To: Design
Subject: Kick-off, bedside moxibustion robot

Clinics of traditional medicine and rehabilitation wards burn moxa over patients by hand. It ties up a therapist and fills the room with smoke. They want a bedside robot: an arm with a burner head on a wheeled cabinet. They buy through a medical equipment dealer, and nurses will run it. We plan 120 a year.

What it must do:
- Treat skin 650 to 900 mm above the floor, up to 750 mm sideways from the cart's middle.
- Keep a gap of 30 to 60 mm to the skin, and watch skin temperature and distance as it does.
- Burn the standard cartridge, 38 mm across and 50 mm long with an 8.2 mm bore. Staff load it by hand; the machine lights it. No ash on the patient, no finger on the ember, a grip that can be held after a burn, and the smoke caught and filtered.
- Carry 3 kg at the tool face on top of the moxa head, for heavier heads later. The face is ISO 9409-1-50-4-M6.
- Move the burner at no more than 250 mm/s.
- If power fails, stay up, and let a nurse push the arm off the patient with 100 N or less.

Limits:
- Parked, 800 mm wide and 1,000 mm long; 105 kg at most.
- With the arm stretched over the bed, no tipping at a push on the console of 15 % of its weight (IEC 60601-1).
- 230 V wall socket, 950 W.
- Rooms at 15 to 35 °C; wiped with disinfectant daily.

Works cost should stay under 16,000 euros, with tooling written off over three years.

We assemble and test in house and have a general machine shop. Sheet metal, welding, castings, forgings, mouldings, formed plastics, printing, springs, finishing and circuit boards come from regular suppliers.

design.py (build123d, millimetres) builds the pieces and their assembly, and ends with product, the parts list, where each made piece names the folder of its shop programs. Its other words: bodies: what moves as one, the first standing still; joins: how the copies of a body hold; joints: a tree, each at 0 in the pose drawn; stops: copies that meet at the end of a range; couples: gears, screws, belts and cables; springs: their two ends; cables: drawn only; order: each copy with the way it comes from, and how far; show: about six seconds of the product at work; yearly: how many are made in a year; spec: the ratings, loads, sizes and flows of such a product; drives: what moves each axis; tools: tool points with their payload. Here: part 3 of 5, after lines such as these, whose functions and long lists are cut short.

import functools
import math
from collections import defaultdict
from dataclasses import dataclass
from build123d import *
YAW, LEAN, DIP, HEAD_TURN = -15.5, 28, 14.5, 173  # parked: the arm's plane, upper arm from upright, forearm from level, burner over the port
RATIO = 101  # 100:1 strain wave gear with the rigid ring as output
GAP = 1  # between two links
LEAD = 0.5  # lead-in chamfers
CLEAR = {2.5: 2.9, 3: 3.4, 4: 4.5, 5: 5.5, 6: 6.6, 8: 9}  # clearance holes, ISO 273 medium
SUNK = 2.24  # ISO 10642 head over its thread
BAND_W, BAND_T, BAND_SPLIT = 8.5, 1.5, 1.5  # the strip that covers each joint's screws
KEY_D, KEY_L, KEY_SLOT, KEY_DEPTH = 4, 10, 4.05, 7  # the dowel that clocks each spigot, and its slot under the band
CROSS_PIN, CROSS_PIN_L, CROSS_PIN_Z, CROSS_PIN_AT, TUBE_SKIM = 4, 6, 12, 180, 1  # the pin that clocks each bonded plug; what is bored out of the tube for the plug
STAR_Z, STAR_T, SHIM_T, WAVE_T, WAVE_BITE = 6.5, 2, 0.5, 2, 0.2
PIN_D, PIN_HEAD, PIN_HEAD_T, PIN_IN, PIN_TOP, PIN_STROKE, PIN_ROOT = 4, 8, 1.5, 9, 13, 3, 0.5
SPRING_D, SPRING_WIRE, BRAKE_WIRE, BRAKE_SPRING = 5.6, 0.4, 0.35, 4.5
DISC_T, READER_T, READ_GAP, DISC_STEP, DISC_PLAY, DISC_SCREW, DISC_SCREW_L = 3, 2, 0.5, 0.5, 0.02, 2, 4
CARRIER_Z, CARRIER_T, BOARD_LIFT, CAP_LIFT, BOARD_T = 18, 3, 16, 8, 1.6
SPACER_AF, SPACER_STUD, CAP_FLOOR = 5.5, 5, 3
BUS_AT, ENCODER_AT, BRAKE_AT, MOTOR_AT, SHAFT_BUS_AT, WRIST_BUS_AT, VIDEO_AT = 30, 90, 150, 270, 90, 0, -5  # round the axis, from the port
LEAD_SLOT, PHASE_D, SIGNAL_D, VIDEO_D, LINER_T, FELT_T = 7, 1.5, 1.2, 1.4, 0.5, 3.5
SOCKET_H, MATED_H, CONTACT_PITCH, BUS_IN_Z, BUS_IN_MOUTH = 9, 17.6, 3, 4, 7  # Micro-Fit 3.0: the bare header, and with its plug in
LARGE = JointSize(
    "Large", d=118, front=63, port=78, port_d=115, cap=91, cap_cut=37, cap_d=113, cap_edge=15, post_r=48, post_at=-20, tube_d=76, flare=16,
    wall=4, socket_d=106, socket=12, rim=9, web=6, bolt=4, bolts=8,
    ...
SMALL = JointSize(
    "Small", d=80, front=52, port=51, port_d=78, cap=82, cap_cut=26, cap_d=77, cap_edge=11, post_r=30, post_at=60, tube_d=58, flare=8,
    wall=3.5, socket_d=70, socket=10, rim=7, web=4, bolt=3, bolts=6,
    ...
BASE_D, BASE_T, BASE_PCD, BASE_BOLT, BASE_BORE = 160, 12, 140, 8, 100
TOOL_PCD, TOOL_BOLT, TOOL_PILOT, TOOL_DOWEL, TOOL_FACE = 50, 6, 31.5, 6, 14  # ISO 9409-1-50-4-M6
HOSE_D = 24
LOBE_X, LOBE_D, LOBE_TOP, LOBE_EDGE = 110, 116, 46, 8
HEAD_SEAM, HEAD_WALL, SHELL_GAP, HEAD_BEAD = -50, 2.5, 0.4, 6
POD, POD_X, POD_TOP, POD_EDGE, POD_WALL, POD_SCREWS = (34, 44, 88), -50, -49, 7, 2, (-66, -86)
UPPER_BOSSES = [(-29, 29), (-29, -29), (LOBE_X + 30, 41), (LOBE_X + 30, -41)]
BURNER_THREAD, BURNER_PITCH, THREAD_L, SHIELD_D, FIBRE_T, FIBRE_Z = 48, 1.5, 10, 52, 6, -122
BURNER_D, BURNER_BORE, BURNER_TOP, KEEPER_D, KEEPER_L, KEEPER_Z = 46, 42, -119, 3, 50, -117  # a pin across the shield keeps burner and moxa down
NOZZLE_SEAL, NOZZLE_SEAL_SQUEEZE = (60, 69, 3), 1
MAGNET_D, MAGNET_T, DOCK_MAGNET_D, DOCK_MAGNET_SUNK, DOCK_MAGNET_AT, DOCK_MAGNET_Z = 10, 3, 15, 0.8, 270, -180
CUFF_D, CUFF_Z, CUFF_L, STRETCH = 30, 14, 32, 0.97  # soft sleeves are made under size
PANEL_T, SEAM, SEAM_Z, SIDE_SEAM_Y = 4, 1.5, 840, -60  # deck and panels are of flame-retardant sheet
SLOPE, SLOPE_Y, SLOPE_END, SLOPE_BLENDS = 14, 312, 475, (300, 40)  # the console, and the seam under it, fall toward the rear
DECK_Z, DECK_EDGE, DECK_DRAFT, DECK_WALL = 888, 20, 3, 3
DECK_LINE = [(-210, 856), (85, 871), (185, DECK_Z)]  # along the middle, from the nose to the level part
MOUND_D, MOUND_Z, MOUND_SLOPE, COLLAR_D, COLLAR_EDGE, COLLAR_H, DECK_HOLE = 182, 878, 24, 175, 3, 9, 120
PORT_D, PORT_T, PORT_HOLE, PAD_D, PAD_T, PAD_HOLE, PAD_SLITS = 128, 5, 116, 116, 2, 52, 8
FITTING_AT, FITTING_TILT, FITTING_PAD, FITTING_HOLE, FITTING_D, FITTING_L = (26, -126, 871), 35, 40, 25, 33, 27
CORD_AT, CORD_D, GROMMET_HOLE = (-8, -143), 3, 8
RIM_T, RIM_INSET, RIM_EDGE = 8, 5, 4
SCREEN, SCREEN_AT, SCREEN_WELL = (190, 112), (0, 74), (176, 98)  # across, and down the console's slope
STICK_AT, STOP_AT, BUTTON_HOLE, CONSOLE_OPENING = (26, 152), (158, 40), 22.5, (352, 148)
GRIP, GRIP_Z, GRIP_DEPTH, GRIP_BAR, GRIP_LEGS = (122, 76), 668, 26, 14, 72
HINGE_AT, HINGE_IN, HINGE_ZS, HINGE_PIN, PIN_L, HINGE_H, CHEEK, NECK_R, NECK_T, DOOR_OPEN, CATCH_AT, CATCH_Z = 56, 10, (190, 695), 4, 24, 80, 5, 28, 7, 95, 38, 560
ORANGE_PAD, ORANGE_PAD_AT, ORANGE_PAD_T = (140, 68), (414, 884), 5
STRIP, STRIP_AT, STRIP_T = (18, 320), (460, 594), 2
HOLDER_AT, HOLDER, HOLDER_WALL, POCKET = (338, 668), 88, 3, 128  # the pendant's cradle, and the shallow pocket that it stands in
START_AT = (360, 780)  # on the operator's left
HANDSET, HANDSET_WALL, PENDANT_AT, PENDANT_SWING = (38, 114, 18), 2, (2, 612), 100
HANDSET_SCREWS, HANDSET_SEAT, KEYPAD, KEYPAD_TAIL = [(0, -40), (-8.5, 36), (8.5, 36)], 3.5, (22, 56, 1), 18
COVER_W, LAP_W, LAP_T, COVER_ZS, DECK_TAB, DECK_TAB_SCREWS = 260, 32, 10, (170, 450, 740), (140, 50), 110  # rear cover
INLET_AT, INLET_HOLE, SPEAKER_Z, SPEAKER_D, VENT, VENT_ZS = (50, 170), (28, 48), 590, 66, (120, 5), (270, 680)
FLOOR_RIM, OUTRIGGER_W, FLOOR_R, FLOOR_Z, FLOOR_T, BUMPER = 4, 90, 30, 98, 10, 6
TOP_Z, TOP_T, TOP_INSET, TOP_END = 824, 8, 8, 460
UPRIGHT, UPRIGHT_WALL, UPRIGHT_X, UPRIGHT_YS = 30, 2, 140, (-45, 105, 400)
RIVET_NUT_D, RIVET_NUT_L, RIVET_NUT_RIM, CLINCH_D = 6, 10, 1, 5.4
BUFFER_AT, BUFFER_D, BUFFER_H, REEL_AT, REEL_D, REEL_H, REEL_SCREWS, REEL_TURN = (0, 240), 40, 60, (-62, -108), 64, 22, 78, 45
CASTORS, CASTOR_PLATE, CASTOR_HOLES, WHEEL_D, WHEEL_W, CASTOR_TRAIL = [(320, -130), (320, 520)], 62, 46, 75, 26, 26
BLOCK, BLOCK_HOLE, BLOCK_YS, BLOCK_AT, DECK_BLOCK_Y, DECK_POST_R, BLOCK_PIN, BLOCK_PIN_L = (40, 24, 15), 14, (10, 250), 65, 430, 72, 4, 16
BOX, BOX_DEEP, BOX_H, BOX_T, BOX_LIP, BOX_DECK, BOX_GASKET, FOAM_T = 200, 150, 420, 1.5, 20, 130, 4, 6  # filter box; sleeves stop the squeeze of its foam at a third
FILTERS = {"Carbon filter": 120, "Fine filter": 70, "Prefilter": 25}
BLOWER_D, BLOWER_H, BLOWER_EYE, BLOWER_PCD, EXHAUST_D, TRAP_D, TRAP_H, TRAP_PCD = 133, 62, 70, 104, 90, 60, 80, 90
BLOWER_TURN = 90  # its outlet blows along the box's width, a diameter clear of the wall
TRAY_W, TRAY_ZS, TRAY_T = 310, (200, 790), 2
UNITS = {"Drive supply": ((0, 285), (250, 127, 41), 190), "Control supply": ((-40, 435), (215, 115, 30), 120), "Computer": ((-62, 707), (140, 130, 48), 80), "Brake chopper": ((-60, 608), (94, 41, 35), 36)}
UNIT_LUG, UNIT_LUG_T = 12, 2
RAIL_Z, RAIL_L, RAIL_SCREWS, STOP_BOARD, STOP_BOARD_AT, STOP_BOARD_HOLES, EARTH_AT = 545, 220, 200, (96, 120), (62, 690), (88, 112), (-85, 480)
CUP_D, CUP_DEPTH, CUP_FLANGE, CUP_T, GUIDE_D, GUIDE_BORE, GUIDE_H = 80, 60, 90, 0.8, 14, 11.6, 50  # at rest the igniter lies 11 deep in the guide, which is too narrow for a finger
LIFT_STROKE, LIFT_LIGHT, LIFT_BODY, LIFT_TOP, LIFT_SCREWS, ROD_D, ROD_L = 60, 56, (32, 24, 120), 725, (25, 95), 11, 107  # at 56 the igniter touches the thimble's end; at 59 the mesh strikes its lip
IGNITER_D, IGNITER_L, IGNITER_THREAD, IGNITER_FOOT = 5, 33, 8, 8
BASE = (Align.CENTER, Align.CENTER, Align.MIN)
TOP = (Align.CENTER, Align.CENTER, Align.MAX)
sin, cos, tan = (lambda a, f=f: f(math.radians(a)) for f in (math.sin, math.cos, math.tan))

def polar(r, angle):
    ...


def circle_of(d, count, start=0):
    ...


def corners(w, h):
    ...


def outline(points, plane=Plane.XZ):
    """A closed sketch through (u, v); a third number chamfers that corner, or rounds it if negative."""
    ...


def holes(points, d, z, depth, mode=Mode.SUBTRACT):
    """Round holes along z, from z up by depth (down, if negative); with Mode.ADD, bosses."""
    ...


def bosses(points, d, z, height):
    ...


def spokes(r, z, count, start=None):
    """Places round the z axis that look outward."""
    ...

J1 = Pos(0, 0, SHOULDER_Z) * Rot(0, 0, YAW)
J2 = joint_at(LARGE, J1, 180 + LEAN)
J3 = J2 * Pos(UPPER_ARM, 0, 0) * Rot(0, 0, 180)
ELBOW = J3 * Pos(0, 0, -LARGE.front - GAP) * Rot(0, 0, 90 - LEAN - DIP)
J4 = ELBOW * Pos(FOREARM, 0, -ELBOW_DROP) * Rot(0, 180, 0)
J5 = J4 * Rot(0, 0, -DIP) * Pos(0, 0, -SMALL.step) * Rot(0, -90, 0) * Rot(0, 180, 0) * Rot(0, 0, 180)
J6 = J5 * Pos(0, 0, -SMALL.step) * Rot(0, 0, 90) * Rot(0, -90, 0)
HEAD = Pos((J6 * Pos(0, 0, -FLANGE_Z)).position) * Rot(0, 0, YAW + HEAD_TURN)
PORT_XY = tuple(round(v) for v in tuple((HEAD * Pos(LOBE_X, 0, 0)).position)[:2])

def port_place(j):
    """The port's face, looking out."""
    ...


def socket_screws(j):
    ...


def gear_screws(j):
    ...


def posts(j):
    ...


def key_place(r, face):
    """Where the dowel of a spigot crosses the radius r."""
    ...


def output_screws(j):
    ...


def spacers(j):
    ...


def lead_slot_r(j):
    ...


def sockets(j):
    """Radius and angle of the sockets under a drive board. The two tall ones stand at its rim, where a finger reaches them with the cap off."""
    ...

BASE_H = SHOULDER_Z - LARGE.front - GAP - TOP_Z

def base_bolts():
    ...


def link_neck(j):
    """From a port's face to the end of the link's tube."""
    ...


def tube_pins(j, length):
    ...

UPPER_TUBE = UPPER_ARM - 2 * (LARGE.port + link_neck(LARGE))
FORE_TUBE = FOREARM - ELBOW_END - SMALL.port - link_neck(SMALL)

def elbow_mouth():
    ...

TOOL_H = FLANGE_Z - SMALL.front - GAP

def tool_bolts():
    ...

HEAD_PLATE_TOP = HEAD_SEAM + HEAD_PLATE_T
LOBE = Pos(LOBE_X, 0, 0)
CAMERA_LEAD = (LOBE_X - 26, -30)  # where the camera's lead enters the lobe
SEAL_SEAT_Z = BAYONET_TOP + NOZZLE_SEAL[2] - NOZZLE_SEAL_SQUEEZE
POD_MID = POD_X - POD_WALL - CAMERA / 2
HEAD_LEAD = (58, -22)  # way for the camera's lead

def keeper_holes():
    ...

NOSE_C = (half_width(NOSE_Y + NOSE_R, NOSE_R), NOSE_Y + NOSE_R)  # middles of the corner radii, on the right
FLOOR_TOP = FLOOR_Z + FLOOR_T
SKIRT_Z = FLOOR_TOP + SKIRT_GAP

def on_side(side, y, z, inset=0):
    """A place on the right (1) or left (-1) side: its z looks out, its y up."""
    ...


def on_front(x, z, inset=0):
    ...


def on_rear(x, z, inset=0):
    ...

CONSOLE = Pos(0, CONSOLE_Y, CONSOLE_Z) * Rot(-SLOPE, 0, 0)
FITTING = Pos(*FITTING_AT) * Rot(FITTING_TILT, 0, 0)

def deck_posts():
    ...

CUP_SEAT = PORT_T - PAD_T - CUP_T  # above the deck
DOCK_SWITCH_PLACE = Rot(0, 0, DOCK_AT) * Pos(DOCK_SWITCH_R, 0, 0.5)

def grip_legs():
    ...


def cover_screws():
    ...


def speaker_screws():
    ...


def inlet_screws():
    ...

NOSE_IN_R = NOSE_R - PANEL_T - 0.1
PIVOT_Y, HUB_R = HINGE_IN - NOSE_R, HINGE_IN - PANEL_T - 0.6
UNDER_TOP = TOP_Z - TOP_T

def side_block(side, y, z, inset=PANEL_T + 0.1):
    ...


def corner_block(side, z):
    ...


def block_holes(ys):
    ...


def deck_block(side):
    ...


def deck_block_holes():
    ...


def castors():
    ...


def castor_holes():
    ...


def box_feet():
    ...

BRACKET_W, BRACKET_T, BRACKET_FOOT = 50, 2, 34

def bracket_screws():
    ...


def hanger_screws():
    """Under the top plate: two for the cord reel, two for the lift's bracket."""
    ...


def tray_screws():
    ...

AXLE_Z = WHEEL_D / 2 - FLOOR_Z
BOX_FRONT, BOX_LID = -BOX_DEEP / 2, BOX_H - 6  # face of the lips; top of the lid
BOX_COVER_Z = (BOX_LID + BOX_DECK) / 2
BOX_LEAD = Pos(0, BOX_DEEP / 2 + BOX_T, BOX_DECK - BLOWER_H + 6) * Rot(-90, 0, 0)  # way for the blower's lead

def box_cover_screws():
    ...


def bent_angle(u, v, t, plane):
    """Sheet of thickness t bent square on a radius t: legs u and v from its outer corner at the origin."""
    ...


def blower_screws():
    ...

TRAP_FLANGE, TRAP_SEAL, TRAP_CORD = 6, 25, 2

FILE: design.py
def make_tar_trap():
    r, rim, deep = TRAP_D / 2, TRAP_PCD / 2 + 7, 0.78 * TRAP_CORD
    groove = [(TRAP_SEAL - 1.3, 0), (TRAP_SEAL - 1.3, deep), (TRAP_SEAL + 1.3, deep), (TRAP_SEAL + 1.3, 0)]
    with BuildPart() as part:
        revolve(outline([(20, 0), *groove, (rim, 0), (rim, TRAP_FLANGE), (r, TRAP_FLANGE), (r, TRAP_H, -8), (14, TRAP_H), (14, TRAP_H + 16), (HOSE_D / 2 + 0.1, TRAP_H + 16), (HOSE_D / 2 + 0.1, TRAP_H - 3),
                         (r - 3, TRAP_H - 3, -5), (r - 3, TRAP_FLANGE), (22, TRAP_FLANGE), (22, 30), (20, 30)]), Axis.Z)
        holes(circle_of(TRAP_PCD, 3, 90), CLEAR[4], 0, TRAP_FLANGE)
    return part.part


def make_trap_ring():
    with BuildPart() as part:
        with BuildSketch(Plane.XZ):
            with Locations((TRAP_SEAL, 0.39 * TRAP_CORD)):
                Circle(TRAP_CORD / 2)
        revolve(axis=Axis.Z)
    return part.part


def unit_lugs(name):
    _, size, pitch = UNITS[name]
    return corners(pitch, size[1] + UNIT_LUG)


def unit_screws(name):
    x, y = UNITS[name][0]
    return [(x + u, y + v) for u, v in unit_lugs(name)]


def tray_nuts():
    return rail_screws() + [spot for name in UNITS for spot in unit_screws(name)]


def rail_screws():
    return [(side * RAIL_SCREWS / 2, RAIL_Z) for side in (1, -1)]


def stop_board_screws():
    return [(STOP_BOARD_AT[0] + u, STOP_BOARD_AT[1] + v) for u, v in corners(*STOP_BOARD_HOLES)]


def make_tray():
    """y is the height above the floor; the units stand on +z."""
    with BuildPart() as part:
        with BuildSketch():
            with Locations((0, sum(TRAY_ZS) / 2)):
                RectangleRounded(TRAY_W, TRAY_ZS[1] - TRAY_ZS[0], 5)
        extrude(amount=TRAY_T)
        holes(tray_screws(), CLEAR[4], 0, TRAY_T)
        holes(tray_nuts(), CLINCH_D, 0, TRAY_T)
        holes(stop_board_screws(), 4.2, 0, TRAY_T)
    return part.part


def unit(name):
    size = UNITS[name][1]
    with BuildPart() as part:
        Box(*size, align=BASE)
        chamfer(part.edges().group_by(Axis.Z)[-1], 1.5)
        with Locations((size[0] / 2, 0, size[2])):  # step for the terminals
            Box(32, size[1] - 16, size[2], mode=Mode.SUBTRACT)
        with Locations((-8, 0, size[2])):
            with GridLocations(8, 0, int(size[0] / 8) - 7, 1):
                Box(3, size[1] - 24, 6, mode=Mode.SUBTRACT)
        with Locations(*unit_lugs(name)):
            Box(UNIT_LUG, UNIT_LUG, UNIT_LUG_T, align=BASE)
        holes(unit_lugs(name), CLEAR[4], 0, UNIT_LUG_T)
    return part.part


def make_din_rail():
    """EN 60715 top hat rail, 35 x 7.5."""
    half = [(13.5, 0), (13.5, 6.5), (17.5, 6.5), (17.5, 7.5), (12.5, 7.5), (12.5, 1)]
    with BuildPart() as part:
        extrude(outline([*half, *[(-y, z) for y, z in reversed(half)]], Plane.YZ), RAIL_L / 2, both=True)
        holes([(x, 0) for x, _ in rail_screws()], CLEAR[4], 0, 1)
    return part.part


def rail_unit(width, depth):
    half = [(29, 3), (29, 0.6 * depth), (18, 0.6 * depth), (18, depth)]
    slot = [(17.5, 7.5), (17.5, 6.5), (16, 6.5), (16, 3)]
    with BuildPart() as part:
        extrude(outline([*half, *[(-y, z) for y, z in reversed(half)], *[(-y, z) for y, z in reversed(slot)], *slot], Plane.YZ), width / 2, both=True)
    return part.part


def make_stop_board():
    with BuildPart() as part:
        with BuildSketch():
            RectangleRounded(*STOP_BOARD, 3)
        extrude(amount=BOARD_T)
        holes(corners(*STOP_BOARD_HOLES), 3.2, 0, BOARD_T)
    return part.part


def make_inlet():
    """IEC 60320 C14 module; z = 0 lies against the inside of the cover."""
    with BuildPart() as part:
        Box(INLET_HOLE[0] + 26, INLET_HOLE[1] + 8, 5, align=TOP)
        Box(*INLET_HOLE, PANEL_T + 1, align=BASE)
        Box(INLET_HOLE[0], INLET_HOLE[1], 55, align=TOP)
        with Locations((0, -11, PANEL_T + 1)):
            Box(24, 17, 16, align=TOP, mode=Mode.SUBTRACT)
        with Locations((0, 14, PANEL_T + 1)):
            Box(19, 12, 3, align=BASE)
        holes([(x - INLET_AT[0], 0) for x, _ in inlet_screws()], 4, 0, -5)
    return part.part


def make_speaker():
    r = SPEAKER_D / 2
    with BuildPart() as part:
        with BuildSketch():
            SlotOverall(SPEAKER_D + 20, 14)
        extrude(amount=-5)
        revolve(outline([(0, 0), (r, 0), (r, -5), (16, -16), (16, -28), (0, -28)]), Axis.Z)
        revolve(outline([(0, 0), (r - 5, 0), (8, -9), (0, -9)]), Axis.Z, mode=Mode.SUBTRACT)
        holes(circle_of(SPEAKER_D + 8, 2), 4, 0, -5)
    return part.part


def make_ash_cup():
    r, t = CUP_D / 2, CUP_T
    with BuildPart() as part:
        revolve(outline([(GUIDE_BORE / 2, 0), (r, 0, -5 - t), (r, CUP_DEPTH, -2), (CUP_FLANGE / 2, CUP_DEPTH), (CUP_FLANGE / 2, CUP_DEPTH + t), (r - t, CUP_DEPTH + t, -2 - t), (r - t, t, -5), (GUIDE_BORE / 2, t)]), Axis.Z)
    return part.part


def make_lift_bracket():
    """Its origin is on the igniter's axis, at the top plate's underside."""
    back = LIFT_BODY[1] / 2
    with BuildPart() as part:
        extrude(Pos(0, back, 0) * bent_angle(BRACKET_FOOT, LIFT_TOP - LIFT_BODY[2] - UNDER_TOP, BRACKET_T, Plane.YZ), BRACKET_W / 2, both=True)
        holes(bracket_screws(), CLEAR[4], 0, -BRACKET_T)
        with Locations(*[Pos(0, back, LIFT_TOP - UNDER_TOP - z) * Rot(-90, 0, 0) for z in LIFT_SCREWS]):
            Cylinder(CLEAR[4] / 2, BRACKET_T, align=BASE, mode=Mode.SUBTRACT)
    return part.part


RAM_D, RAM_OUT, RAM_IN = 9, 5, 70


def make_lift_case():
    with BuildPart() as part:
        Box(*LIFT_BODY, align=TOP)
        chamfer(part.edges().filter_by(Axis.Z), 2)
        holes([(0, 0)], RAM_D + 0.1, 0, -RAM_IN)
        holes([(0, 0)], RAM_D + 3.1, -RAM_IN, LIFT_STROKE + 4)
        with Locations(*[Pos(0, LIFT_BODY[1] / 2, -z) * Rot(-90, 0, 0) for z in LIFT_SCREWS]):
            Cylinder(2, 5.5, align=TOP, mode=Mode.SUBTRACT)
    return part.part


def make_lift_ram():
    with BuildPart() as part:
        bosses([(0, 0)], RAM_D + 3, -RAM_IN, 4)
        bosses([(0, 0)], RAM_D, -RAM_IN, RAM_IN + RAM_OUT)
        bosses([(0, 0)], 6, RAM_OUT, 8)
    return part.part


ROD_LEAD_Z, ROD_WAY, ROD_STEP, ROD_THREAD, ROD_CROSS = 22, 6.8, 30, 10, 6


def rod_cross(z):
    return Pos(0, -ROD_D / 2, z) * Rot(90, 0, 0)


def make_igniter_rod():
    """Screwed to the lift's ram; the igniter is screwed into its top, and its leads run down inside."""
    r, seat, way = ROD_D / 2, IGNITER_THREAD / 2, ROD_WAY / 2
    with BuildPart() as part:
        revolve(outline([(3, 0), (r, 0, LEAD), (r, ROD_L, LEAD), (seat, ROD_L), (seat, ROD_L - ROD_THREAD), (way, ROD_L - ROD_THREAD), (way, ROD_STEP),
                         (2.5, ROD_STEP), (2.5, ROD_THREAD), (3, ROD_THREAD)]), Axis.Z)
        with Locations(rod_cross(ROD_LEAD_Z)):
            Cylinder(ROD_CROSS / 2, r, align=TOP, mode=Mode.SUBTRACT)
    return part.part


def make_igniter():
    """z = 0 is its collar's seat. Only its upper half glows, all of which enters the thimble; cold, it shakes the mesh."""
    r, foot = IGNITER_D / 2, IGNITER_THREAD / 2
    with BuildPart() as part:
        revolve(outline([(0, -IGNITER_FOOT), (foot, -IGNITER_FOOT, LEAD), (foot, 0), (r, 0), (r, IGNITER_L, 1.5), (0, IGNITER_L)]), Axis.Z)
        with BuildSketch():
            RegularPolygon(foot + 0.5, 6, major_radius=False)
        extrude(amount=4)
    return part.part


def make_screen():
    with BuildPart() as part:
        with BuildSketch():
            RectangleRounded(*SCREEN, 6)
        extrude(amount=3)
        with BuildSketch():
            RectangleRounded(*SCREEN_WELL, 6)
        extrude(amount=-22)
    return part.part


def panel_unit(head, depth=34):
    """A control for a 22 mm hole (IEC 60947-5-1): head is its outline above the panel."""
    with BuildPart() as part:
        revolve(outline([(0, -depth), (10, -depth), (10, -18), (11, -18), (11, 0), *head]), Axis.Z)
    return part.part


def lock_nut(d, across):
    with BuildPart() as part:
        with BuildSketch():
            RegularPolygon(across / 2, 8, major_radius=False)
            Circle(d / 2, mode=Mode.SUBTRACT)
        extrude(amount=-5)
    return part.part


def make_hose_fitting():
    r, bore = FITTING_D / 2, HOSE_D / 2 + 0.1
    with BuildPart() as part:
        revolve(outline([(8, -26), (9, -26), (10, -21), (9.3, -21), (9.3, -14), (FITTING_HOLE / 2, -14), (FITTING_HOLE / 2, 0), (r + 1, 0), (r + 1, 3), (r, 3), (r - 1.5, FITTING_L - 5), (bore + 1.5, FITTING_L - 5), (bore + 1.5, FITTING_L - 3), (bore + 2.5, FITTING_L - 3),
                         (bore + 2.5, FITTING_L, 0.6), (bore, FITTING_L), (bore, 4), (8, 4)]), Axis.Z)
        with Locations((0, 0, 4)):
            with PolarLocations(r, 14):
                Cylinder(2, FITTING_L - 9, align=BASE, mode=Mode.SUBTRACT)
    return part.part


def grommet(wall, hole=GROMMET_HOLE, cord=CORD_D):
    r, bore = hole / 2, cord / 2 + 0.1
    with BuildPart() as part:
        revolve(outline([(bore, -wall - 3), (r - 0.5, -wall - 3), (r + 0.6, -wall - 0.8), (r + 0.6, -wall), (r, -wall), (r, 0), (r + 2, 0), (r + 2, 2, -1.5), (bore, 2)]), Axis.Z)
    return part.part


# ---------------------------------------------------------------- Fasteners: the head bears on z = 0, the shank points down
def screw(d, length, head, socket):
    with BuildPart() as part:
        top = max(p[1] for p in head)
        revolve(outline([(0, -length), (d / 2, -length, 0.1 * d), *head, (0, top)]), Axis.Z)
        with BuildSketch(Plane.XY.offset(top)):
            RegularPolygon(socket / 2, 6, major_radius=False)
        extrude(amount=-0.45 * d, mode=Mode.SUBTRACT)
    return part.part


def cap_screw(d, length):
    head, key = {3: (5.5, 2.5), 4: (7, 3), 5: (8.5, 4), 6: (10, 5), 8: (13, 6)}[d]
    return screw(d, length, [(d / 2, 0), (head / 2, 0), (head / 2, d, 0.1 * d)], key)


def button_screw(d, length):
    return screw(d, length, [(d / 2, 0), (0.95 * d, 0), (0.95 * d, 0.1 * d), (0.75 * d, 0.36 * d), (0.4 * d, 0.55 * d)], 0.63 * d)


def sunk_screw(d, length):
    return screw(d, length, [(d / 2, -(SUNK - 1) * d / 2), (SUNK * d / 2, 0)], 2 * d / 3)


def tapping_screw(d, length):
    with BuildPart() as part:
        revolve(outline([(0, -length), (0.1 * d, -length), (d / 2, 0.8 * d - length), (d / 2, 0), (0.95 * d, 0), (0.95 * d, 0.45 * d), (0.6 * d, 0.83 * d), (0, 0.83 * d)]), Axis.Z)
        with Locations((0, 0, 0.83 * d)):
            for angle in (0, 90):
                Box(d, 0.25 * d, 0.4 * d, rotation=(0, 0, angle), align=TOP, mode=Mode.SUBTRACT)
    return part.part


def spacer(length, d=3, across=SPACER_AF):
    with BuildPart() as part:
        with BuildSketch():
            RegularPolygon(across / 2, 6, major_radius=False, rotation=30)
        extrude(amount=length)
        bosses([(0, 0)], d, 0, -SPACER_STUD * d / 3)
        holes([(0, 0)], d, length, -2.2 * d)
    return part.part


def plain_pin(d, length):
    with BuildPart() as part:
        Cylinder(d / 2, length, align=BASE)
        chamfer(part.edges().filter_by(GeomType.CIRCLE), 0.3)
    return part.part


def spring_pin(d, length):
    with BuildPart() as part:
        add(plain_pin(d, length))
        holes([(0, 0)], 0.6 * d, 0, length)
        Box(d, 0.8, length, align=(Align.MIN, Align.CENTER, Align.MIN), mode=Mode.SUBTRACT)
    return part.part


def make_nut():
    with BuildPart() as part:
        with BuildSketch():
            RegularPolygon(5.5 / 2, 6, major_radius=False)
            Circle(1.5, mode=Mode.SUBTRACT)
        extrude(amount=3.7)
    return part.part


def make_rivet_nut():
    """As set, with its bulge behind the tube's wall."""
    r = RIVET_NUT_D / 2
    with BuildPart() as part:
        revolve(outline([(2, -RIVET_NUT_L), (r, -RIVET_NUT_L, 0.3), (r, -UPRIGHT_WALL - 1.2), (4, -UPRIGHT_WALL - 1.2, -0.5), (4, -UPRIGHT_WALL), (r, -UPRIGHT_WALL), (r, 0), (4.5, 0), (4.5, RIVET_NUT_RIM), (2, RIVET_NUT_RIM)]), Axis.Z)
    return part.part


def make_deck_buffer():
    """Stops the deck from sagging under a hand."""
    with BuildPart() as part:
        revolve(outline([(0, -TOP_T), (4, -TOP_T, 0.6), (4, 0), (BUFFER_D / 2, 0), (BUFFER_D / 2, BUFFER_H, -3), (0, BUFFER_H)]), Axis.Z)
    return part.part


def make_cord_reel():
    with BuildPart() as part:
        with BuildSketch():
            SlotOverall(REEL_SCREWS + 12, 14, rotation=REEL_TURN)
        extrude(amount=-2)
        revolve(outline([(0, 0), (REEL_D / 2, 0), (REEL_D / 2, -REEL_H, -4), (0, -REEL_H)]), Axis.Z)
        holes(circle_of(REEL_SCREWS, 2, REEL_TURN), CLEAR[4], 0, -2)
    return part.part


def make_clinch_nut():
    with BuildPart() as part:
        revolve(outline([(2, -0.9), (CLINCH_D / 2, -0.9), (CLINCH_D / 2, 0), (3.95, 0), (3.95, 2), (2, 2)]), Axis.Z)
    return part.part


def make_thumb_screw():
    with BuildPart() as part:
        revolve(outline([(0, -10), (2, -10, 0.4), (2, 0), (4, 0), (4, 6), (8, 6, 0.5), (8, 9.5, 0.5), (0, 9.5)]), Axis.Z)
    return part.part


# ---------------------------------------------------------------- Putting it together
PLACES, BODIES, JOINS, JOINTS, STOPS, COUPLES, DRIVES, SPRINGS, CABLES, ORDER = defaultdict(list), defaultdict(list, cabinet=[]), [], [], [], [], [], [], [], []
X, Y, Z = (1, 0, 0), (0, 1, 0), (0, 0, 1)
DOWN, HERE, FLIP = (0, 0, -1), Location(), Rot(180, 0, 0)


def point(place, *local):
    return [round(v, 3) for v in (place * Pos(*local or (0, 0, 0))).position]


def way(place, local=Z):
    return [round(v, 6) for v in (place * Pos(*local)).position - place.position]


def copy_of(piece, place, body):
    PLACES[piece].append(place)
    BODIES[body].append(name := f"{piece}-{len(PLACES[piece])}")
    return name


def step(steps, names, direction, travel):
    steps.append({"put": list(names), "from": list(direction), "travel": travel})


def put(steps, piece, place, body, local=Z, travel=40, **joins):
    """One copy, brought in along its own axis "local"; press=, glue= and so on name what it is joined to."""
    name = copy_of(piece, place, body)
    step(steps, [name], way(place, local), travel)
    JOINS.extend([name, other, kind] for kind, others in joins.items() for other in ([others] if isinstance(others, str) else others))
    return name


def put_all(steps, piece, places, body, local=Z, travel=30, **joins):
    """Copies that come in side by side, in one step."""
    names = [copy_of(piece, place, body) for place in places]
    step(steps, names, way(places[0], local), travel)
    JOINS.extend([name, other, kind] for kind, other in joins.items() for name in names)
    return names


def at_points(place, points, z=0, turn=HERE):
    return [place * Pos(x, y, z) * turn for x, y in points]


def group(steps, name, inner, direction, travel):
    steps.append({"group": name, "steps": inner})
    step(steps, ["@" + name], direction, travel)


def hinge(name, on, moves, place, local=Z, **more):
    JOINTS.append({"name": name, "type": "hinge", "on": on, "moves": moves, "at": point(place), "axis": way(place, local), **more})


def run(body, place, points, radius):
    """Points of a cable that runs straight through points and rounds each corner."""
    p = [Vector(point(place, *q)) for q in points]
    along = [(b - a).normalized() for a, b in zip(p, p[1:])]
    marks = [(p[0], along[0])]
    for corner, before, after in zip(p[1:], along, along[1:]):
        back = radius * tan(before.get_angle(after) / 2)
        marks += [(corner - before * back, before), (corner + after * back, after)]
    marks.append((p[-1], along[-1]))
    marks = [m for m, last in zip(marks, [None, *marks]) if not last or (m[0] - last[0]).length > 0.8]
    return [[body, [round(v, 2) for v in q], [round(v, 4) for v in d]] for q, d in marks]


def cable(d, through, finish="black rubber"):
    CABLES.append({"d": d, "finish": finish, "through": through})


def lead(d, points, body="cabinet", place=HERE, finish="black rubber"):
    cable(d, run(body, place, points, 3 * d), finish)


# ---- The joints
# Rated: the motor's torque x 101 x 0.75, up to the reducer's average limit (140 and 14 N m). Peak: the reducer's repeated peak.
# Stretched out with the payload, J2 carries 107 N m, J3 46 and J4 10.
# Every metric screw of arm and head goes in with thread locker.
RATINGS = {LARGE: {"rated": 113, "peak": 204, "speed": 150}, SMALL: {"rated": 14, "peak": 36, "speed": 180}}
# Each brake star grips by its wave washer (two faces, friction 0.2); on the bench the shim is chosen to set the slip within 10 %.
#   J2, J3: 300 N hold 145 N m, and slip at 195 N m with the gear's loss, under the reducer's peak. J4 to J6: 80 N hold 24 N m, and slip at 32.
#   J1 carries no weight: 65 N hold 31 N m, and slip at 42, so that without power 75 N on the forearm swing the burner off the patient.


def fit_disc(steps, piece, place, body, shaft_d):
    put(steps, piece, place, body)
    put(steps, "Set screw M2x4", place * spokes((shaft_d - DISC_STEP - DISC_PLAY) / 2 + DISC_SCREW_L, DISC_T / 2, 1, 0)[0], body, travel=15)


def fit_key(steps, j, place, face, body, spigot):
    put(steps, "Dowel 4x10", place * key_place(j.band_d / 2 - LEAD - KEY_L, face), body, travel=15, press=spigot)

def build_joint(name, j, place, case, output, socket, span, moves_case):
    """The steps that build one joint on the bench. case and output are the links of its housing and its output flange, which enters socket."""
    n, rotor, steps, turned = j.name, f"{name} rotor", [], socket * Pos(0, 0, j.front + GAP)
    high = lambda z: place * Pos(0, 0, z)
    bolt = f"Screw M{j.bolt}"
    put(steps, f"{n} housing", place, case)
    inner = []
    shell = put(inner, f"{n} motor case", place, case)
    winding = put(inner, f"{n} stator", place, case, DOWN, 50, glue=shell)
    group(steps, f"{name} motor", inner, way(place, DOWN), 110)
    inner = []
    shaft = put(inner, f"{n} rotor shaft", place, rotor)
    magnets = put(inner, f"{n} magnet ring", place, rotor, DOWN, 90, glue=shaft)
    races = []
    for z, side in ((j.front_bearing_z, DOWN), (j.rear_bearing_z, Z)):
        rings = [copy_of(f"{n} bearing inner ring", high(z), rotor), copy_of(f"{n} bearing outer ring", high(z), case)]
        step(inner, rings, way(place, side), 55)
        JOINS.append([rings[0], shaft, "press"])
        races.append(rings[1])
    group(steps, rotor, inner, way(place, DOWN), 125)
    inner = []
    adapter = put(inner, f"{n} adapter plate", place, case)
    JOINS.extend([[races[0], adapter, "press"], [races[1], shell, "glue"]])  # the adapter plate goes on warm
    inner.append({"put": [copy_of(f"{n} O-ring", place, case)], "in_place": "opened"})
    group(steps, f"{name} adapter", inner, way(place, DOWN), 70)
    gear = [copy_of(f"{n} flexspline", place, case), copy_of(f"{n} circular spline", turned, output), copy_of(f"{n} wave generator", place, rotor)]
    step(steps, gear, way(place, DOWN), 60)
    JOINS.append([gear[2], shaft, "glue"])  # retaining compound
    put_all(steps, f"{bolt}x{45 if j is LARGE else 30}", at_points(place, gear_screws(j), j.gear_z - j.ring_l, FLIP), case, travel=70)
    inner = []
    flange = put(inner, f"{n} output flange", turned, output)
    fit_key(inner, j, turned, -j.front - GAP, output, flange)
    tube = put(inner, f"{n} output shaft", place, output, travel=20, glue=flange)
    put(inner, f"{n} felt ring", high(j.out_z), output, travel=130, glue=flange)  # keeps the grease out of the rotor's bore
    put(inner, f"{n} shaft liner", place, output, travel=150, glue=tube)
    group(steps, f"{name} output", inner, way(place, DOWN), 150)
    put_all(steps, f"{bolt}x{14 if j is LARGE else 10}", at_points(turned, output_screws(j), j.out_z - j.web, FLIP), output)
    pin = place * Pos(*polar(j.pin_r, BRAKE_AT), j.case_end)
    spring, latch = put(steps, "Brake spring", pin, case), f"{name} brake pin"
    put(steps, "Brake pin", pin, latch)
    put(steps, f"{n} shim", high(j.case_end + STAR_Z - SHIM_T), rotor)
    clutch = [put(steps, f"{n} brake star", high(j.case_end + STAR_Z), f"{name} star"), put(steps, "Swing wave washer" if name == "J1" else f"{n} wave washer", high(j.clip_z - WAVE_T), rotor)]
    steps.append({"put": [copy_of(f"{n} circlip", high(j.clip_z), rotor)], "in_place": "opened"})
    fit_disc(steps, f"{n} rotor encoder disc", high(j.rotor_disc_z) * Rot(0, 0, 210), rotor, j.tail_d)
    put_all(steps, "Spacer 18", [place * Rot(0, 0, j.spacer_at + 120 * k) * Pos(j.spacer_r, 0, j.case_end) for k in range(3)], case, travel=45)
    inner, top = [], j.carrier_z + CARRIER_T
    carrier = put(inner, f"{n} encoder carrier", high(j.carrier_z), case)
    put(inner, f"{n} support bush", high(j.carrier_z), case, press=carrier)
    put(inner, f"{n} rotor encoder reader", high(j.carrier_z - READER_T), case, DOWN, glue=carrier)
    put(inner, f"{n} output encoder reader", high(top), case, glue=carrier)
    coil = place * Pos(*polar(j.pin_r, BRAKE_AT), top)
    solenoid = [copy_of("Brake solenoid", coil, case), copy_of("Brake plunger", coil, latch)]
    step(inner, solenoid, way(place), 25)
    group(steps, f"{name} encoders", inner, way(place), 30)
    put_all(steps, "Screw M3x8", at_points(place, spacers(j), top), case)
    fit_disc(steps, f"{n} output encoder disc", high(j.output_disc_z) * Rot(0, 0, 210), output, j.quill_d)
    put_all(steps, "Spacer 16", at_points(place, posts(j), top), case)
    put(steps, f"{n} drive board", high(j.board_z), case)
    put_all(steps, "Spacer 8", at_points(place, posts(j), j.board_z + BOARD_T), case)
    hinge(name, *((output, case) if moves_case else (case, output)), place, range=span)
    hinge(rotor, case, rotor, place)
    hinge(f"{name} brake slip", rotor, f"{name} star", high(j.case_end + STAR_Z), holds_by=clutch[::-1])
    JOINTS.append({"name": latch, "type": "slide", "on": case, "moves": latch, "at": point(pin), "axis": way(place), "range": [0, PIN_STROKE], "holds_by": solenoid})  # held down by the coil's current; without it the pin springs into the star
    STOPS.extend({"joint": latch, "at": end, "between": solenoid} for end in (0, PIN_STROKE))
    SPRINGS.append({"copy": spring, "from": [case, point(pin)], "to": [latch, point(pin, 0, 0, BRAKE_SPRING)]})
    COUPLES.append({"follows": rotor, "drive": name, "ratio": -RATIO if moves_case else RATIO, "between": [gear[2], gear[0 if moves_case else 1]], "unit": True})
    DRIVES.append({"joint": name, "by": [winding, magnets], **RATINGS[j], "brake": True})
    under, reach, socket = j.board_z - SOCKET_H, j.encoder_d / 2, sockets(j)
    at = lambda r, angle, z: (*polar(r, angle), z)
    for k, finish in ((-1, "red rubber"), (0, "white rubber"), (1, "black rubber")):  # the phases: out of the slot, round the motor case with slack for the plug, and up
        r, apart = socket["motor"][0], k * (PHASE_D + 0.1)
        turned_by = lambda angle, shift, radius: angle + math.copysign(1, MOTOR_AT - j.lead_at) * math.degrees(shift / radius)
        lane, low, contact = j.beside_r - apart, j.stator_top + 1, turned_by(MOTOR_AT, -k * CONTACT_PITCH, r)
        out = [at(radius, turned_by(j.lead_at, apart, radius), low) for radius in (lead_slot_r(j), lane)]
        lead(PHASE_D, [*out, at(lane, contact, low), at(lane, contact, j.case_end + 2), at(r, contact, j.board_z - MATED_H - 2), at(r, contact, under)], case, place, finish)
    for side, finish in ((0.7, "red rubber"), (-0.7, "black rubber")):
        r, angle = socket["brake"]
        lead(1, [at(j.pin_r + side, BRAKE_AT, top + 4), at(r + side, angle, top + 4), at(r + side, angle, under + 5)], case, place, finish)
    lead(SIGNAL_D, [at(reach, ENCODER_AT, j.carrier_z - 1), at(*socket["rotor encoder"], j.carrier_z - 1), at(*socket["rotor encoder"], under + 5)], case, place)
    lead(SIGNAL_D, [at(reach, socket["output encoder"][1], top + 1), at(*socket["output encoder"], top + 1), at(*socket["output encoder"], under + 5)], case, place)
    return steps


def close_joint(j, place, body):
    put(ORDER, f"{j.name} cap", place, body, travel=80)
    put_all(ORDER, "Screw M3x8", at_points(place, posts(j), j.boss_z + CAP_FLOOR), body)


def couple_up(j, face, body, band_name=None, travel=20):
    """The screws through a socket whose face lies at "face", and the band over them."""
    for place in socket_screws(j):
        put(ORDER, "Sunk screw M3x10", face * place * Pos(0, 0, -0.1), body, travel=travel)
    ORDER.append({"put": [copy_of(band_name or f"{j.name} band", face * Rot(0, 0, 90) * Pos(0, 0, 0.1 - BAND_W), body)], "in_place": "opened"})


HARNESS_OFF = VIDEO_D / 2  # in a hollow shaft harness and video cable lie side by side


def video_off(j):
    return j.bus_d / 2 + 0.05


def down_shaft(name, r):
    """A cable that lies r off the axis of a joint's shaft winds round to the -y side of the socket beyond it."""
    _, j, place, body, _, socket, *_ = next(row for row in ARM if row[0] == name)
    x, y, _ = way(place.inverse() * socket, (0, -1, 0))
    top, low = j.quill_end - 10, j.quill_z + 20
    return [[body, point(place, *polar(r, math.degrees(math.atan2(y, x)) * k / 3), top + (low - top) * k / 3), way(place, DOWN)] for k in (1, 2, 3)]


def through_shaft(name, angle=SHAFT_BUS_AT):
    """The harness from the socket on top of a joint's board, down through its hollow shaft."""
    _, j, place, body, *_ = next(row for row in ARM if row[0] == name)
    z = j.board_z + BOARD_T + BUS_IN_Z
    return run(body, place * Pos(-HARNESS_OFF, 0, 0), [(*polar(j.board_hole / 2 + BUS_IN_MOUTH, angle), z), (0, 0, z), (0, 0, j.quill_end - 10)], 3 * j.bus_d) + down_shaft(name, -HARNESS_OFF)


def out_of_port(j, place, body, reach):
    """The harness from the socket under a joint's board, down beside the motor and out of its port."""
    low, plugged = j.ledge_z + j.ledge + j.bus_d / 2 + 1.5, polar(*sockets(j)["bus"])
    start = [(*plugged, j.board_z - SOCKET_H), (*plugged, j.board_z - MATED_H - 2), (*polar(j.beside_r, BUS_AT), j.case_end + 2)]
    return run(body, place, [*start, (*polar(j.beside_r, BUS_AT), low + 1), (j.port - j.socket + 2, 2, low - 1 if j is LARGE else 0), (reach, HARNESS_OFF, 0)], 2.6 * j.bus_d)


def video_through(name, reach):
    """The video cable in at a joint's port, up beside the motor, across under the board and down the shaft."""
    _, j, place, body, *_ = next(row for row in ARM if row[0] == name)
    off, low, high, beside = video_off(j), max(j.ledge_z + j.ledge + 3, 0), j.quill_end + 5, polar(j.beside_r, VIDEO_AT)
    points = [(j.port + reach, -off, 0), (j.port - j.socket + 4, -off, 0), (j.d / 2 + 1, -off, low), (*beside, low), (*beside, high), (off, 0, high), (off, 0, j.quill_end - 10)]
    return run(body, place, points, 3 * VIDEO_D) + down_shaft(name, off)


def backward(through):
    return [[body, p, [-v for v in d]] for body, p, d in reversed(through)]


# ---- Frame and castors
C = "cabinet"
FLOOR_PLACE, UNDER_FLOOR = Pos(0, 0, FLOOR_TOP), Pos(0, 0, FLOOR_Z)
frame = []
floor_plate = put(frame, "Floor plate", UNDER_FLOOR, C)
uprights = [put(frame, "Rear upright" if y == UPRIGHT_YS[-1] else "Upright", Pos(side * UPRIGHT_X, y, FLOOR_TOP), C, weld=floor_plate) for y in UPRIGHT_YS for side in (1, -1)]  # MIG fillets
top_plate = put(frame, "Top plate", Pos(0, 0, UNDER_TOP), C, weld=uprights)
group(ORDER, "frame", frame, Z, 50)
ORDER.append({"put": [bumper := copy_of("Bumper", UNDER_FLOOR, C)], "in_place": "wound"})
JOINS.append([bumper, floor_plate, "glue"])
for x, z in tray_screws():
    put(ORDER, "Rivet nut M4", Pos(x, UPRIGHT_YS[-1] + UPRIGHT / 2, z) * Rot(-90, 0, 0), C, travel=15, stake=uprights[-2 if x > 0 else -1])
put(ORDER, "Deck buffer", Pos(*BUFFER_AT, TOP_Z), C)
for k, (x, y) in enumerate(castors(), 1):
    mount = UNDER_FLOOR * Pos(x, y, 0) * Rot(0, 0, 180 if y < 0 else 0)
    axle = mount * Pos(0, CASTOR_TRAIL, AXLE_Z) * Rot(0, 90, 0)
    parts = [copy_of("Castor plate", mount, C), copy_of("Castor fork", mount, f"castor {k}"), copy_of("Castor wheel", axle, f"wheel {k}")]
    step(ORDER, parts, DOWN, 20)
    hinge(f"castor {k}", C, f"castor {k}", mount * Pos(0, 0, -12), holds_by=parts[:2])
    hinge(f"wheel {k}", f"castor {k}", f"wheel {k}", axle, holds_by=parts[1:])
put_all(ORDER, "Button screw M6x10", at_points(UNDER_FLOOR, castor_holes(), -3, FLIP), C, travel=110)

# ---- Smoke filter
steps = []
box = put(steps, "Filter box", FLOOR_PLACE, C)
DECK_PLACE, LID_PLACE = FLOOR_PLACE * Pos(0, 0, BOX_DECK), FLOOR_PLACE * Pos(0, 0, BOX_LID - BOX_T)
BOX_FACE = FLOOR_PLACE * Pos(0, BOX_FRONT, BOX_COVER_Z) * Rot(90, 0, 0)
put(steps, "Filter deck", DECK_PLACE, C, (0, -1, 0), 200, weld=box)  # TIG, airtight
lid = put(steps, "Filter lid", LID_PLACE, C, weld=box)
put_all(steps, "Hardened clinch nut M4", at_points(LID_PLACE, circle_of(TRAP_PCD, 3, 90), 0, FLIP), C, travel=10, press=lid)
put_all(steps, "Hardened clinch nut M4", at_points(BOX_FACE, box_cover_screws(), -BOX_T, FLIP), C, travel=10, press=box)
put(steps, "Blower", DECK_PLACE * Pos(0, 0, -BOX_T) * Rot(0, 0, BLOWER_TURN), C, DOWN, 140)
put_all(steps, "Button screw M4x8", at_points(DECK_PLACE, blower_screws()), C, travel=15)
put(steps, "Box grommet", FLOOR_PLACE * BOX_LEAD, C, press=box)
for name in ("Trap O-ring", "Tar trap"):
    put(steps, name, LID_PLACE * Pos(0, 0, BOX_T), C)
put_all(steps, "Thumb screw", at_points(LID_PLACE, circle_of(TRAP_PCD, 3, 90), BOX_T + TRAP_FLANGE), C)
ORDER.append({"group": "filter box", "steps": steps})
ORDER.append({"put": ["@filter box"], "path": [[0, 0, 2], [0, -400, 0]]})
put_all(ORDER, "Button screw M4x8", at_points(FLOOR_PLACE, box_feet(), BOX_T), C, travel=15)
level, below = 0, "Filter deck-1"
for name, height in FILTERS.items():
    pack = copy_of(name, DECK_PLACE * Pos(0, 0, level), C)
    ORDER.append({"put": [pack], "path": [[0, 0, 4], [0, -300, 0]]})
    JOINS.append([pack, below, "rests"])
    level, below = level + height, pack
steps = []
cover = put(steps, "Filter cover", BOX_FACE * Pos(0, 0, BOX_GASKET), C)
put(steps, "Filter gasket", BOX_FACE * Pos(0, 0, BOX_GASKET - FOAM_T), C, DOWN, glue=cover)
put_all(steps, "Gasket sleeve", at_points(BOX_FACE, box_cover_screws()), C, DOWN, glue=cover)
group(ORDER, "filter cover", steps, way(BOX_FACE), 120)
put_all(ORDER, "Thumb screw", at_points(BOX_FACE, box_cover_screws(), BOX_GASKET + BOX_T), C, travel=15)

# ---- Electrics
TRAY = Pos(0, UPRIGHT_YS[-1] + UPRIGHT / 2 + RIVET_NUT_RIM, 0) * Rot(0, 0, 180) * Rot(90, 0, 0)
ON_TRAY, RAIL = TRAY * Pos(0, 0, TRAY_T), TRAY * Pos(0, RAIL_Z, TRAY_T)
RAIL_UNITS = [("Contactor", -68), ("Contactor", -21), ("Terminal block", 45)]
steps = []
tray = put(steps, "Electrics tray", TRAY, C)
put_all(steps, "Standoff M3x10", at_points(TRAY, stop_board_screws()), C, DOWN, 15, press=tray)
put_all(steps, "Clinch nut M4", at_points(TRAY, tray_nuts(), 0, FLIP), C, travel=10, press=tray)
for name, (middle, *_) in UNITS.items():
    put(steps, name, ON_TRAY * Pos(*middle), C)
    put_all(steps, "Button screw M4x8", at_points(ON_TRAY, unit_screws(name), UNIT_LUG_T), C)
rail = put(steps, "DIN rail", RAIL, C)
for name, x in RAIL_UNITS:
    put(steps, name, RAIL * Pos(x, 0, 0), C, X, 230, snap=rail)
put_all(steps, "Button screw M4x6", at_points(ON_TRAY, rail_screws(), 1), C)
STOP_PLACE = TRAY * Pos(*STOP_BOARD_AT, 10)
put(steps, "Stop board", STOP_PLACE, C)
put_all(steps, "Screw M3x8", at_points(TRAY, stop_board_screws(), 10 + BOARD_T), C)
group(ORDER, "electrics", steps, way(TRAY), 200)
put_all(ORDER, "Button screw M4x12", at_points(ON_TRAY, tray_screws()), C)
EARTH = FLOOR_PLACE * Pos(*EARTH_AT, 0)  # masked from the powder coat
put(ORDER, "Earth lug", EARTH, C, travel=15)
put(ORDER, "Toothed washer M5", EARTH * Pos(0, 0, 1), C, travel=15)
put(ORDER, "Screw M5x8", EARTH * Pos(0, 0, 1.6), C, travel=15)

# ---- Igniter lift
BRACKET, LIFT = Pos(*PORT_XY, UNDER_TOP), Pos(*PORT_XY, LIFT_TOP)
ROD = LIFT * Pos(0, 0, RAM_OUT)
steps = []
put(steps, "Lift bracket", BRACKET, C)
lift = [copy_of("Lift actuator", LIFT, C), copy_of("Lift ram", LIFT, "igniter")]
step(steps, lift, (0, -1, 0), 30)
put_all(steps, "Button screw M4x6", [LIFT * Pos(0, LIFT_BODY[1] / 2 + BRACKET_T, -z) * Rot(-90, 0, 0) for z in LIFT_SCREWS], C)
group(ORDER, "lift", steps, DOWN, 60)
REEL = Pos(*REEL_AT, UNDER_TOP)
put(ORDER, "Cord reel", REEL, C, DOWN)
put_all(ORDER, "Button screw M4x8", at_points(HERE, hanger_screws(), UNDER_TOP - BRACKET_T, FLIP), C, travel=60)
steps = []
put(steps, "Lead sleeve", ROD * rod_cross(ROD_LEAD_Z), "igniter", travel=10, press=put(steps, "Igniter rod", ROD, "igniter"))
put(steps, "Igniter", ROD * Pos(0, 0, ROD_L), "igniter")
group(ORDER, "igniter", steps, Z, 90)
JOINTS.append({"name": "igniter lift", "type": "slide", "on": C, "moves": "igniter", "at": point(LIFT), "axis": list(Z), "range": [0, LIFT_STROKE]})
DRIVES.append({"joint": "igniter lift", "by": lift, "rated": 40, "peak": 80, "speed": 25, "brake": True})  # no brake as such: its lead screw locks itself

# ---- Panels
BASE_PLACE = Pos(0, 0, TOP_Z + BASE_H)
put_all(ORDER, "Spring pin 6x16", at_points(HERE, circle_of(BASE_PCD, 2), UNDER_TOP), C, press=top_plate)
put(ORDER, "Arm base", BASE_PLACE, C)
put_all(ORDER, "Screw M8x20", at_points(HERE, base_bolts(), TOP_Z + BASE_T), C)
POST_L = MOUND_Z - DECK_WALL - TOP_Z - BASE_T
put_all(ORDER, "Deck post", at_points(HERE, deck_posts(), TOP_Z + BASE_T), C)
BLOCK_LEVELS, OVER_PINS = (SKIRT_Z, TOP_Z), [0, 0, BLOCK_PIN_L - FLOOR_T + 1]  # each panel drops over pins in the floor, and is screwed from above
put_all(ORDER, "Spring pin 4x16", at_points(UNDER_FLOOR, block_holes((*BLOCK_YS, DECK_BLOCK_Y))), C, press=floor_plate)
put_all(ORDER, "Spring pin 4x16", at_points(HERE, deck_block_holes(), UNDER_TOP), C, press=top_plate)
for side, name in ((1, "Right panel"), (-1, "Left panel")):
    steps = []
    panel = put(steps, name, HERE, C)
    put_all(steps, "Panel block", [side_block(side, y, z) for y in BLOCK_YS for z in BLOCK_LEVELS] + [side_block(side, DECK_BLOCK_Y, SKIRT_Z)], C, Y, glue=panel)
    strip = on_rear(side * COVER_W / 2, 0, PANEL_T + LAP_T * (side > 0)) * Rot(0, 180 * (side < 0), 0)
    put(steps, "Lap strip", strip, C, DOWN if side > 0 else Z, glue=panel)
    put(steps, "Orange strip", on_side(side, *STRIP_AT), C, glue=panel)
    if side > 0:
        put(steps, "Start button", on_side(side, *START_AT), C)
        put(steps, "Lock nut M22", on_side(side, *START_AT, PANEL_T), C, DOWN)
    else:
        put(steps, "Holder", on_side(side, *HOLDER_AT, PANEL_T + 0.05), C, DOWN, glue=panel)
    ORDER += [{"group": name, "steps": steps}, {"put": ["@" + name], "path": [OVER_PINS, [220 * side, 0, 0]]}]
steps, leaf, grip, GRIP_PLACE = [], [], [], on_front(0, GRIP_Z)
CATCH = Pos(-NOSE_C[0], NOSE_C[1], CATCH_Z) * Rot(0, 0, -CATCH_AT)
catch_face = CATCH * Pos(0, MAGNET_T + 0.1 - NOSE_IN_R, 0) * Rot(90, 0, 0)
door = put(leaf, "Door", HERE, "door")
put(grip, "Grip bowl", GRIP_PLACE, "door", glue=door)
put(grip, "Grip bar", GRIP_PLACE, "door")
put_all(grip, "Tapping screw 2.9x13", at_points(GRIP_PLACE, grip_legs(), -GRIP_DEPTH - 3, FLIP), "door")
group(leaf, "grip", grip, Y, 140)
magnets = [put(leaf, "Door magnet", catch_face, "door", DOWN, 140, glue=door)]
end_panel = put(steps, "End panel", HERE, C)
group(steps, "door", leaf, (0, -1, 0), 80)
for z in HINGE_ZS:
    place = Pos(*NOSE_C, z) * Rot(0, 0, HINGE_AT)
    fork = put(steps, "Hinge fork", place, C, Y, 200, glue=end_panel)
    neck = put(steps, "Door hinge", place, "door", Y, 200, glue=door)
    for turn in (HERE, FLIP):
        put(steps, "Hinge pin", place * Pos(0, PIVOT_Y, 0) * turn * Pos(0, 0, HINGE_H / 2 + CHEEK - PIN_L), C, travel=30, glue=fork)
hinge("door", C, "door", place * Pos(0, PIVOT_Y, 0), range=[0, DOOR_OPEN], holds_by=magnets, after={"pendant": -PENDANT_SWING})
STOPS.append({"joint": "door", "at": DOOR_OPEN, "between": [neck, end_panel]})
for side in (1, -1):
    put_all(steps, "Corner block", [corner_block(side, z) for z in BLOCK_LEVELS], C, Y, 200, glue=end_panel)
catch = []
stop = put(catch, "Door stop", CATCH, C, glue=end_panel)
magnets.append(put(catch, "Door magnet", catch_face * Pos(0, 0, -MAGNET_T), C, glue=stop))
group(steps, "catch", catch, way(CATCH, Y), 200)
ORDER += [{"group": "end panel", "steps": steps}, {"put": ["@end panel"], "path": [OVER_PINS, [0, -150, 0]]}]
put_all(ORDER, "Screw M4x20", at_points(HERE, block_holes(BLOCK_YS), TOP_Z + BLOCK[2]), C)

# ---- Deck and console
RIM = CONSOLE
ON_RIM = RIM * Pos(0, 0, RIM_T)
console = []
rim = put(console, "Console rim", RIM, C)
put(console, "Touch screen", ON_RIM * Pos(*SCREEN_AT, -3), C, glue=rim)
for name, spot in (("Joystick", STICK_AT), ("Stop button", STOP_AT)):
    put(console, name, ON_RIM * Pos(*spot, 0), C)
    put(console, "Lock nut M22", RIM * Pos(*spot, 0), C, DOWN)
steps = []
deck = put(steps, "Deck", HERE, C)
for side in (1, -1):
    put(steps, "Panel block", deck_block(side), C, Y, glue=deck)
    lean = on_side(side, ORANGE_PAD_AT[0], SEAM_Z) * Rot(-DECK_DRAFT, 0, 0) * Pos(0, ORANGE_PAD_AT[1] - SEAM_Z, 0.02) * Rot(0, 0, -side * SLOPE)
    put(steps, "Orange pad", lean, C, glue=deck)
put(steps, "Deck tab", HERE, C, (0, -1, 0), glue=deck)
put(steps, "Hose fitting", FITTING, C)
put(steps, "Lock nut M25", FITTING * Pos(0, 0, -DECK_WALL), C, DOWN, 20)
CORD_Z = DECK_LINE[0][1] + (CORD_AT[1] - DECK_LINE[0][0]) * (DECK_LINE[1][1] - DECK_LINE[0][1]) / (DECK_LINE[1][0] - DECK_LINE[0][0])
put(steps, "Grommet", Pos(*CORD_AT, CORD_Z + 0.3), C, press=deck)
PORT = Pos(*PORT_XY, DECK_Z)
port_ring = put(steps, "Port ring", PORT, C, glue=deck)
put(steps, "Dock switch", PORT * DOCK_SWITCH_PLACE, C, DOWN, glue=port_ring)
group(steps, "console", console, way(CONSOLE), 50)
JOINS.append([rim, deck, "glue"])
group(ORDER, "deck", steps, Z, 120)
put_all(ORDER, "Button screw M4x8", at_points(HERE, deck_posts(), MOUND_Z), C)
put(ORDER, "Base collar", Pos(0, 0, MOUND_Z), C, rests=deck)
steps, CUP = [], PORT * Pos(0, 0, CUP_SEAT - CUP_DEPTH)
cup = put(steps, "Ash cup", CUP, C, rests=port_ring)
put(steps, "Cup guide", CUP * Pos(0, 0, CUP_T), C, weld=cup)  # TIG
group(ORDER, "ash cup", steps, Z, 70)
put(ORDER, "Entry pad", PORT * Pos(0, 0, PORT_T - PAD_T), C, travel=10, rests=cup)

# ---- Rear cover and pendant
COVER = on_rear(0, 0)
steps = []
put(steps, "Rear cover", COVER, C)
put(steps, "Mains inlet", COVER * Pos(*INLET_AT, -PANEL_T), C, DOWN)
put(steps, "Speaker", COVER * Pos(0, SPEAKER_Z, -PANEL_T), C, DOWN)
put_all(steps, "Button screw M4x8", at_points(COVER, inlet_screws() + speaker_screws()), C)
group(ORDER, "rear cover", steps, Y, 80)
put_all(ORDER, "Tapping screw 4.2x13", at_points(COVER, cover_screws()), C)
PENDANT, HANG = on_front(*PENDANT_AT, -HANDSET[2] / 2 - 7), on_front(PENDANT_AT[0], DECK_LINE[0][1], -7)
hinge("pendant", C, "pendant", HANG, range=[-PENDANT_SWING, PENDANT_SWING], slack=True)  # it hangs on its cord, which pulls 1.5 m off the reel
steps = []
keyed = put(steps, "Handset front", PENDANT, "pendant")
put(steps, "Handset back", PENDANT, "pendant")
put_all(steps, "Tapping screw 2.9x9.5", at_points(PENDANT, HANDSET_SCREWS, -HANDSET_SEAT, FLIP), "pendant")
put(steps, "Keypad", PENDANT * Pos(0, 0, -HANDSET[2] / 2) * Rot(0, 180, 0), "pendant", glue=keyed)
group(ORDER, "pendant", steps, (0, -1, 0), 100)

# ---- Arm, from the base out
UPPER_LINK, FORE_LINK = J2 * port_place(LARGE), ELBOW * elbow_mouth()
TOOL, SUNK_PIN = HEAD * Pos(0, 0, TOOL_H), Pos(0, 0, -CROSS_PIN_L - 0.1)
# The ranges are the bare arm's. With head and hose on, the controller keeps J1 within -30..140 and J6 within -170..30, which spares the hose
# and is less than the one turn that J6's encoder tells apart; it also keeps the nozzle clear of the cabinet, and under 250 mm/s
ARM = [("J1", LARGE, J1, "shoulder", C, BASE_PLACE, [-180 - YAW, 180 - YAW], True),
       ("J2", LARGE, J2, "upper arm", "shoulder", J1 * port_place(LARGE), [-175 - LEAN, 175 - LEAN], True),
       ("J3", LARGE, J3, "upper arm", "forearm", ELBOW, [90 + LEAN + DIP - 160, 90 + LEAN + DIP + 160], False),
       ("J4", SMALL, J4, "forearm", "wrist 1", J5 * port_place(SMALL), [-180, 180], False),
       ("J5", SMALL, J5, "wrist 1", "wrist 2", J6 * port_place(SMALL), [-180, 180], False),
       ("J6", SMALL, J6, "wrist 2", "head", TOOL, [-360, 360], False)]
bench = {row[0]: build_joint(*row) for row in ARM}
group(ORDER, "J1", bench["J1"], Z, 40)
couple_up(LARGE, BASE_PLACE, C)
group(ORDER, "J2", bench["J2"], way(J2), 40)
couple_up(LARGE, J1 * port_place(LARGE), "shoulder")
steps = []
tube = put(steps, "Upper arm tube", UPPER_LINK * Pos(0, 0, link_neck(LARGE)), "upper arm")
for place, pin in zip((UPPER_LINK, J3 * port_place(LARGE)), tube_pins(LARGE, UPPER_TUBE)):
    end = put(steps, "Large link end", place, "upper arm", DOWN, glue=tube)
    put(steps, "Spring pin 4x6", UPPER_LINK * Pos(0, 0, link_neck(LARGE)) * pin * SUNK_PIN, "upper arm", travel=15, press=[tube, end])
    fit_key(steps, LARGE, place, 0, "upper arm", end)
group(ORDER, "upper arm", steps, way(UPPER_LINK), 30)
couple_up(LARGE, UPPER_LINK, "upper arm")
group(ORDER, "J3", bench["J3"], way(UPPER_LINK), 30)
couple_up(LARGE, J3 * port_place(LARGE), "upper arm")
steps = []
tube = put(steps, "Forearm tube", FORE_LINK, "forearm")
ends = [put(steps, "Elbow", ELBOW, "forearm", (-1, 0, 0), glue=tube), put(steps, "Small link end", J4 * port_place(SMALL), "forearm", DOWN, glue=tube)]
for end, pin in zip(ends, tube_pins(SMALL, FORE_TUBE)):
    put(steps, "Spring pin 4x6", FORE_LINK * pin * SUNK_PIN, "forearm", travel=15, press=[tube, end])
fit_key(steps, SMALL, J4 * port_place(SMALL), 0, "forearm", ends[1])
group(ORDER, "forearm", steps, way(ELBOW, DOWN), 30)
couple_up(LARGE, ELBOW, "forearm", travel=120)
group(ORDER, "J4", bench["J4"], way(FORE_LINK), 30)
couple_up(SMALL, J4 * port_place(SMALL), "forearm")
for name, place, body, before in (("J5", J5, "wrist 1", J4), ("J6", J6, "wrist 2", J5)):
    group(ORDER, name, bench[name], way(before, DOWN), 30)
    couple_up(SMALL, place * port_place(SMALL), body)
put(ORDER, "Tool flange", TOOL, "head", DOWN, 20)
couple_up(SMALL, TOOL, "head", "Flange band")
for _, j, place, body, *_ in ARM:
    close_joint(j, place, body)

# ---- Head
H, BURNER = "head", HEAD * LOBE
steps = []
plate = put(steps, "Head plate", HEAD * Pos(0, 0, HEAD_SEAM), H)
put_all(steps, "Plate grommet", at_points(HEAD, [(0, 0), HEAD_LEAD], HEAD_PLATE_TOP), H, press=plate)
put(steps, "Smoke hood", BURNER, H)
shield = put(steps, "Heat shield", BURNER, H, DOWN)  # locked with high-temperature compound
put(steps, "Keeper pin", BURNER * keeper_holes()[0] * Pos(0, 0, -(SHIELD_D + KEEPER_L) / 2), H, travel=60, press=shield)
put(steps, "Fibre sleeve", BURNER * Pos(0, 0, FIBRE_Z), H, DOWN, 90, press=shield)
put(steps, "Camera grommet", HEAD * Pos(*CAMERA_LEAD, LOBE_TOP), H, press=put(steps, "Upper shell", HEAD, H, travel=110))
put_all(steps, "Tapping screw 2.9x13", at_points(HEAD, UPPER_BOSSES, HEAD_SEAM, FLIP), H)
put(steps, "Hose cuff", BURNER * Pos(0, 0, CUFF_Z), H, press="Smoke hood-1")
adapter = []
put(adapter, "Spring pin 6x16", HEAD * Pos(TOOL_PCD / 2, 0, -9), H, press=put(adapter, "Head adapter", HEAD, H))
group(ORDER, "head adapter", adapter, DOWN, 15)
group(ORDER, "head top", steps, DOWN, 50)
put_all(ORDER, "Screw M6x60", at_points(HEAD, tool_bolts(), HEAD_SEAM, FLIP), H, travel=65)
steps, pod = [], []
lower_shell = put(steps, "Lower shell", HEAD, H)
nozzle_seal = put(steps, "Nozzle seal", BURNER * Pos(0, 0, SEAL_SEAT_Z - NOZZLE_SEAL[2]), H, DOWN, 20, glue=lower_shell)
put(pod, "Camera pod", HEAD, H)
put(pod, "Camera", HEAD, H, DOWN, 90)
PLUG = HEAD * Pos(POD_MID, 0, POD_TOP)
put(pod, "Camera plug", PLUG, H)
